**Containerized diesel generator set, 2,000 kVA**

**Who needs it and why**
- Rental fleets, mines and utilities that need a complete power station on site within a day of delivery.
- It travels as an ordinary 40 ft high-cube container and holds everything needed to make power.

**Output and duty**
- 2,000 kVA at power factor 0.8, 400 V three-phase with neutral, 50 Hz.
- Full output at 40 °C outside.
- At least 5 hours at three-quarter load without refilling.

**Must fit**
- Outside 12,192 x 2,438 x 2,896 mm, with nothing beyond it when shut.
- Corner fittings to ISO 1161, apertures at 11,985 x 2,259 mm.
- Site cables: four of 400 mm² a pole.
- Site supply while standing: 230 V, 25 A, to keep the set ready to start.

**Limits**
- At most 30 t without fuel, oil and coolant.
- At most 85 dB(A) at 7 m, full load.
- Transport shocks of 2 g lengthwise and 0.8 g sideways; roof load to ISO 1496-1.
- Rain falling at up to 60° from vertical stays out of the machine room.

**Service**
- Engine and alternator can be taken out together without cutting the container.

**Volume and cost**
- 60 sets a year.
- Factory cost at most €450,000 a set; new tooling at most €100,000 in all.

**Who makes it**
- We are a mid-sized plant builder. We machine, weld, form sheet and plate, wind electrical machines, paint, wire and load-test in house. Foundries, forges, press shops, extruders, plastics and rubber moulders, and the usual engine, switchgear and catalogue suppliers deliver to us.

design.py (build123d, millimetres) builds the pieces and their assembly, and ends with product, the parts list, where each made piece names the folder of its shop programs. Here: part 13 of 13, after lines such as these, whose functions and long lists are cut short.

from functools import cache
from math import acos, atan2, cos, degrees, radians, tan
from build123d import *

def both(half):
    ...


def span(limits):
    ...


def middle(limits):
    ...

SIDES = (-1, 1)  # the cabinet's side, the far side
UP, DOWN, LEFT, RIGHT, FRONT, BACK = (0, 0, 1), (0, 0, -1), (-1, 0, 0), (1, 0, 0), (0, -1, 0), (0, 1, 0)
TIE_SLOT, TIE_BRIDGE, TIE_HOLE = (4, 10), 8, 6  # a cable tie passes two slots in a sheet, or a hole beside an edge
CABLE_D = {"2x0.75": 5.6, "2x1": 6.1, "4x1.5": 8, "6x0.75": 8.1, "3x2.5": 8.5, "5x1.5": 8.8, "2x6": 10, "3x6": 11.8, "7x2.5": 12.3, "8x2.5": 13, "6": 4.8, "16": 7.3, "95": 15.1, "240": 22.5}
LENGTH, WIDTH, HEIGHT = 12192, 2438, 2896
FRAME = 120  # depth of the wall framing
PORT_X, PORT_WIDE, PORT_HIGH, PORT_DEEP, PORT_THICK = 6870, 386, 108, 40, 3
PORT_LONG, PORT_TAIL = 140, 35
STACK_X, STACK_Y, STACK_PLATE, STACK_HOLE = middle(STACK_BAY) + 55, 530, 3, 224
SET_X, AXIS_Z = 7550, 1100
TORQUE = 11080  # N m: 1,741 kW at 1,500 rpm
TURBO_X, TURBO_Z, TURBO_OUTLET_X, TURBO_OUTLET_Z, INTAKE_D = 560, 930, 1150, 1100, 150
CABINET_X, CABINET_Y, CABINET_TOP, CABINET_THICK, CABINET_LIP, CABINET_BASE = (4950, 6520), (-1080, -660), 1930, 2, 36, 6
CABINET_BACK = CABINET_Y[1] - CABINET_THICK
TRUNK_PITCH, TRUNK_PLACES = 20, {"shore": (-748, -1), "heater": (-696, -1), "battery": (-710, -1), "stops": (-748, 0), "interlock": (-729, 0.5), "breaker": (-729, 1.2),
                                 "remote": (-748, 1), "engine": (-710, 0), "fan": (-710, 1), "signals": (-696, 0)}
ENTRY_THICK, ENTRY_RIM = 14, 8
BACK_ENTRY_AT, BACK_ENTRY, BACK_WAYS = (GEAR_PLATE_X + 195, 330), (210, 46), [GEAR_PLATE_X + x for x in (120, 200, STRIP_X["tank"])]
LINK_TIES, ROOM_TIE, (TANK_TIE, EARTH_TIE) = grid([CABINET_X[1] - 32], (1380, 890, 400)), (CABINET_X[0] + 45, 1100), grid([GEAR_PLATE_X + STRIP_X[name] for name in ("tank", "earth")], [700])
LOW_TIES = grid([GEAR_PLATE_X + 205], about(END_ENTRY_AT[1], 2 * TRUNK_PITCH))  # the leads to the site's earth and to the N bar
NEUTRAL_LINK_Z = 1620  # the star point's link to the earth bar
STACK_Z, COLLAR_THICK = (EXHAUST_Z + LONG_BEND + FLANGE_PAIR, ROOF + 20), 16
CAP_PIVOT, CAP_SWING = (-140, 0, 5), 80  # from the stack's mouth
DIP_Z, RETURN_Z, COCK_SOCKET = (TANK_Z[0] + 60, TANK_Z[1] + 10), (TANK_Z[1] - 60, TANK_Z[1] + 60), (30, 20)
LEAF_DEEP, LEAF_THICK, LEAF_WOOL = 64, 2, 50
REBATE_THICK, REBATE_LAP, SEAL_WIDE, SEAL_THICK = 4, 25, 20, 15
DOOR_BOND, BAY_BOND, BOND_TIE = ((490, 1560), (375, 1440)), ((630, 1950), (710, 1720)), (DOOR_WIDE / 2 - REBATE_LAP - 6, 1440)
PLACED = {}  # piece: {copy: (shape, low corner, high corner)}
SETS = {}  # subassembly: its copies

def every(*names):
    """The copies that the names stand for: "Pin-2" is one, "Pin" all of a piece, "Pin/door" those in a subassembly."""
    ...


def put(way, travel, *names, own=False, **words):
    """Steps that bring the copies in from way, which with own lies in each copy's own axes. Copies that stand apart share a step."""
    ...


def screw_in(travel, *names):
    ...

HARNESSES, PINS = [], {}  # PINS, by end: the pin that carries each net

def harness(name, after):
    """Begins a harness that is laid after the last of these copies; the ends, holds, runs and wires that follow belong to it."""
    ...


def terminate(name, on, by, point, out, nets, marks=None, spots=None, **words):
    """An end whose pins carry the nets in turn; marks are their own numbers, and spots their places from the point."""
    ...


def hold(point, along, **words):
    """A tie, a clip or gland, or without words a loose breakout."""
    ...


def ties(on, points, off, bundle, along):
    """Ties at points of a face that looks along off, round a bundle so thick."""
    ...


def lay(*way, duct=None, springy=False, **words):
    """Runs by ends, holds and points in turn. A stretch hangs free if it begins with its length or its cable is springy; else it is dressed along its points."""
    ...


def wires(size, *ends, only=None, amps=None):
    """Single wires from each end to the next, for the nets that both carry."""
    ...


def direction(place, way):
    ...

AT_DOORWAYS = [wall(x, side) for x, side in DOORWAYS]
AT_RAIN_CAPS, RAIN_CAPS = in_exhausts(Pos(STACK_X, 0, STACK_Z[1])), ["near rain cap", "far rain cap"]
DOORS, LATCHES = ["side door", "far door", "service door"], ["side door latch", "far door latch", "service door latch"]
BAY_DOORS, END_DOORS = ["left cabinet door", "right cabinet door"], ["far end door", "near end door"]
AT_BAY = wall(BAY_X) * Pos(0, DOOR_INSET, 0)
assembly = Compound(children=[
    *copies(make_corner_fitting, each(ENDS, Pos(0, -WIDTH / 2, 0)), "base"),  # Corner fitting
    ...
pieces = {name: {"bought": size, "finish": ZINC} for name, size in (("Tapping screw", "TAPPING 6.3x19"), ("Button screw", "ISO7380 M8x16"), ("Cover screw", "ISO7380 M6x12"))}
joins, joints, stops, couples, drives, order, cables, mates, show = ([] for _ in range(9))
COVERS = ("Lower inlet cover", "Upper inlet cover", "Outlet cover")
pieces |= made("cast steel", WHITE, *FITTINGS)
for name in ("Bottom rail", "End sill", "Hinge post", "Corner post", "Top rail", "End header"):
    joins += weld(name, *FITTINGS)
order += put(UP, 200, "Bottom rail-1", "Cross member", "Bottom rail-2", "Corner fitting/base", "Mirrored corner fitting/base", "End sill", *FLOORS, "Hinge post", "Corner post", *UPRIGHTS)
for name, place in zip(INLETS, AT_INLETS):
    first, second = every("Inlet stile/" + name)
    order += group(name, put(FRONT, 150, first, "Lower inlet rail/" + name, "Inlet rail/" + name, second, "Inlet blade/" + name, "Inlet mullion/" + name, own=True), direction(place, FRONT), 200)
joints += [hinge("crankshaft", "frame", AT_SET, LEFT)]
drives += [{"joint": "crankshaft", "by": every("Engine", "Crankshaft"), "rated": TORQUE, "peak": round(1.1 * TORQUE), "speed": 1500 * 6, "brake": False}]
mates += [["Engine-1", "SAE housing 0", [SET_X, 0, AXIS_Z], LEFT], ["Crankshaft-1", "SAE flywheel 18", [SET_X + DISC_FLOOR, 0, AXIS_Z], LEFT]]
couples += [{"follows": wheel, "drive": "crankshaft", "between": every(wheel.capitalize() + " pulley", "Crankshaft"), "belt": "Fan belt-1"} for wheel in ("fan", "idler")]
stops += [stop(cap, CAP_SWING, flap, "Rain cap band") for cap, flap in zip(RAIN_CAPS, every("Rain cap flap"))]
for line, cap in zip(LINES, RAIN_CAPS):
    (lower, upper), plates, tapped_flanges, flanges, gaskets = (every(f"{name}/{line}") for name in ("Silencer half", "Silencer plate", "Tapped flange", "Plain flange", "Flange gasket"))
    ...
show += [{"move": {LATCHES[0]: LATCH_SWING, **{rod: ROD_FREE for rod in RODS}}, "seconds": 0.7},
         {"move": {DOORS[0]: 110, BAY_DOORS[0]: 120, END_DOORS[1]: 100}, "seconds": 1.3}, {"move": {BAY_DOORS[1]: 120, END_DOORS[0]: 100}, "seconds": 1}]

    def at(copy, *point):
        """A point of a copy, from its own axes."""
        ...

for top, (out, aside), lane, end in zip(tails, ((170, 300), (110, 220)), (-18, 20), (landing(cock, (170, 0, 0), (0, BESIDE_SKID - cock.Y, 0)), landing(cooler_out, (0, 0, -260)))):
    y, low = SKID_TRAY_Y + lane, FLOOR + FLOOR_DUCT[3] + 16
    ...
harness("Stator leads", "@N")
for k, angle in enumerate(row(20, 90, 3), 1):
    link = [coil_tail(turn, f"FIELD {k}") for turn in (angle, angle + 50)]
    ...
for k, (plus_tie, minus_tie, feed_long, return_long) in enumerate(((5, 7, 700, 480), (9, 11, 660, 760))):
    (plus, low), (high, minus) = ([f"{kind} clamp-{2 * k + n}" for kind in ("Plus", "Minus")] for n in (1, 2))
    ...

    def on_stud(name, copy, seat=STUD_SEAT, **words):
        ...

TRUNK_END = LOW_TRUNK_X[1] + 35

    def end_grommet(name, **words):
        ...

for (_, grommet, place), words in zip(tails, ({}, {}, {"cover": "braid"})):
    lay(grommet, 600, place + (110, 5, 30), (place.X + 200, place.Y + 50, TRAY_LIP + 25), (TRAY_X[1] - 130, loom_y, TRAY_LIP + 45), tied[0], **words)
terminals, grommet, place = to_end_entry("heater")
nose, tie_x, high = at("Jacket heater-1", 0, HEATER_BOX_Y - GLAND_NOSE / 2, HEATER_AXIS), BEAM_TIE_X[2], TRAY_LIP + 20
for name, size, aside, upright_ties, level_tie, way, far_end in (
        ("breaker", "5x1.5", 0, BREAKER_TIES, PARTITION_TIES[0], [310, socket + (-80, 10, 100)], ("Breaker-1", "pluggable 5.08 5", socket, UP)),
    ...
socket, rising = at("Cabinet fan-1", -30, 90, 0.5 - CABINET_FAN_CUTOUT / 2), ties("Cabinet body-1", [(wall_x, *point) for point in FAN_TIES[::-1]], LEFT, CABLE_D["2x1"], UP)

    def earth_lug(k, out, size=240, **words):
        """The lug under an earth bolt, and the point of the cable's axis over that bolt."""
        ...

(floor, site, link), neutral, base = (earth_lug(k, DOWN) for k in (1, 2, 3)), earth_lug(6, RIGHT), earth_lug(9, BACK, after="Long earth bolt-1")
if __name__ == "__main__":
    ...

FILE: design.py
    (grommet, place), link_y = end_grommet("earth", after="End entry-1"), CABINET_BACK - 15
    electrode = terminate("site earth", "Earth connector-1", "screw", at("Earth connector-1", 0, 0, PORT_LONG - PORT_TAIL), BACK, ["PE"], mm2=240, after="End entry-1")
    rising = ties("Cabinet body-1", [(x, CABINET_BACK, z) for x, z in LINK_TIES[::-1]], FRONT, CABLE_D["240"], UP)
    lay(floor[0], floor[1] - (0, 0, 160), base[1] + (0, 150, 0), base[0])
    (site_tie, link_tie), ((tie_x, site_z), (_, link_z)) = ties("Cabinet body-1", [(x, CABINET_BACK, z) for x, z in LOW_TIES], FRONT, CABLE_D["240"], RIGHT), LOW_TIES
    lay(site[0], (site[1].X, link_y, site_z), site_tie)
    lay(site_tie, (tie_x + 50, link_y, site_z), *[(x, TRUNK_PLACES["breaker"][0], site_z) for x in (tie_x + 120, TRUNK_END + 12)], place - (90, 0, 0), grommet, duct="Low trunking-1")
    lay(grommet, (PORT_X, place.Y, place.Z), electrode)
    lay(link[0], (link[1].X, link_y, link_z), link_tie)
    lay(link_tie, (LINK_TIES[0][0], link_y, link_z), rising[0], duct="Low trunking-1")
    lay(*rising, (LINK_TIES[0][0], link_y, LINK_TIES[0][1] + 90), (LINK_TIES[0][0], neutral[1].Y, NEUTRAL_LINK_Z), neutral[0])
    for ends in ((floor[0], base[0]), (site[0], electrode), (link[0], neutral[0])):
        wires("240 mm2 flex", *ends)
    harness("Stator earth", "Earth bolt/stator earth")
    for bar_bolt, gusset_bolt, long in ((4, 8, 1040), (5, 7, 920)):
        (start, over), (finish, beside_bolt) = earth_lug(bar_bolt, DOWN, after="@cabinet"), earth_lug(gusset_bolt, UP)
        place = Vector(over.X, CABINET_Y[1] + (ENTRY_THICK - ENTRY_RIM) / 2, BACK_ENTRY_AT[1])
        lay(start, over - (0, 0, 65), place + (0, -130, 115), place - (0, 130, 0), hold(place, BACK, by="Back entry-1", after="@cabinet"),
            long, (over.X + 60, beside_bolt.Y, place.Z + 80), beside_bolt + (-120, 0, 110), finish)
        wires("240 mm2 flex", start, finish)

    # Each side door and cabinet door is earthed by a fine-stranded lead that hangs in a U beside its hinges
    for k, (door, doorway) in enumerate(zip(DOORS, AT_DOORWAYS), 1):
        harness(door.capitalize() + " bond", "@" + door)
        ends = on_stud("frame", f"Earth stud-{k + 1}"), on_stud("leaf", f"Earth post-{k}", LEAF_WOOL)
        ear, sag = ((doorway * Pos(x, FRAME + REBATE_THICK, z)).position for x, z in ((BOND_TIE[0] - TIE_HOLE, BOND_TIE[1]), (middle((BOND_TIE[0], DOOR_BOND[1][0])), BOND_TIE[1] - 180)))
        lay(ends[0], *ties(f"Door rebate-{k}", [ear], direction(doorway, BACK), CABLE_D["6"], DOWN), 400, sag + Vector(direction(doorway, BACK)) * 15, ends[1])
        wires("6 mm2 flex", *ends)
    for k, (door, side) in enumerate(zip(BAY_DOORS, SIDES)):
        harness(door.capitalize() + " bond", "Bay seal")
        ends = on_stud("frame", every("Earth stud/rebates")[len(DOORS) + k]), on_stud("leaf", *every("Earth stud/" + door), after="@" + door)
        lay(ends[0], 580, (AT_BAY * Pos(side * (BAY_BOND[1][0] - 40), 35, BAY_BOND[1][1] - 150)).position, ends[1])
        wires("6 mm2 flex", *ends)

    flows = [{"of": "exhaust gas", "bar": 0.07, "in": [SET_X + TURBO_OUTLET_X, y, AXIS_Z + TURBO_OUTLET_Z + 10], "out": [STACK_X, y, STACK_Z[1] - 20], "open": {cap: CAP_SWING}, "bore": 200}
             for y, cap in zip(both(STACK_Y), RAIN_CAPS)]
    flows += [{"of": "water", "bar": 1, "in": list(at("Top coolant pipe-1", 0, 0, 10)), "out": list(at("Bottom coolant pipe-1", 10, 0, 0))}]
    flows += [{"of": "diesel", "bar": 0.1, "in": list(at("Filler neck-2", 0, 0, 10)), "out": list(at("Dip pipe-1", 0, 0, span(DIP_Z) - 20)), "bore": 20}]

    order += put(FRONT, 100, *COVERS, own=True) + screw_in(30, "Tapping screw/covers", "Cover screw/covers")
    show += [{"move": {cap: 70 for cap in RAIN_CAPS}, "seconds": 0.5}, {"move": {"crankshaft": 1080}, "seconds": 2.5, "steady": True}]

    product = {
        "name": "Containerized diesel generator set, 2,000 kVA",
        "yearly": 60,
        "pieces": {name: pieces[name] for name in PLACED},
        "bodies": {"frame": [], **{joint["moves"]: SETS[joint["moves"]] for joint in joints}},
        "joins": joins,
        "joints": joints,
        "stops": stops,
        "couples": couples,
        "drives": drives,
        "cables": cables,
        "harnesses": HARNESSES,
        "order": order,
        "show": show,
        "carries": [{"on": ["Tank trough-1"], "newtons": 16500}, {"on": ["Roof panel-6"], "newtons": 3000}],  # 2,000 L of diesel; the roof load of ISO 1496-1
        "spec": {
            "size": [LENGTH, WIDTH, HEIGHT],
            "grams": 26000000,
            "volts": 400, "amps": 2887, "hz": 50, "ka": 24, "watts": 1600000, "watts_lost": 68000, "cooling": "IC01 and radiator", "ip": "IP23",
            "mates": mates,
            "flows": flows,
            "loads": [{"joint": "crankshaft", "newton_metres": TORQUE}, {"in": "Top water box-1", "bar": 1}],
            "swap": {"pull": DOWN, "grip": "Oil filter-1", "live": False, "tools": True},
        },
    }
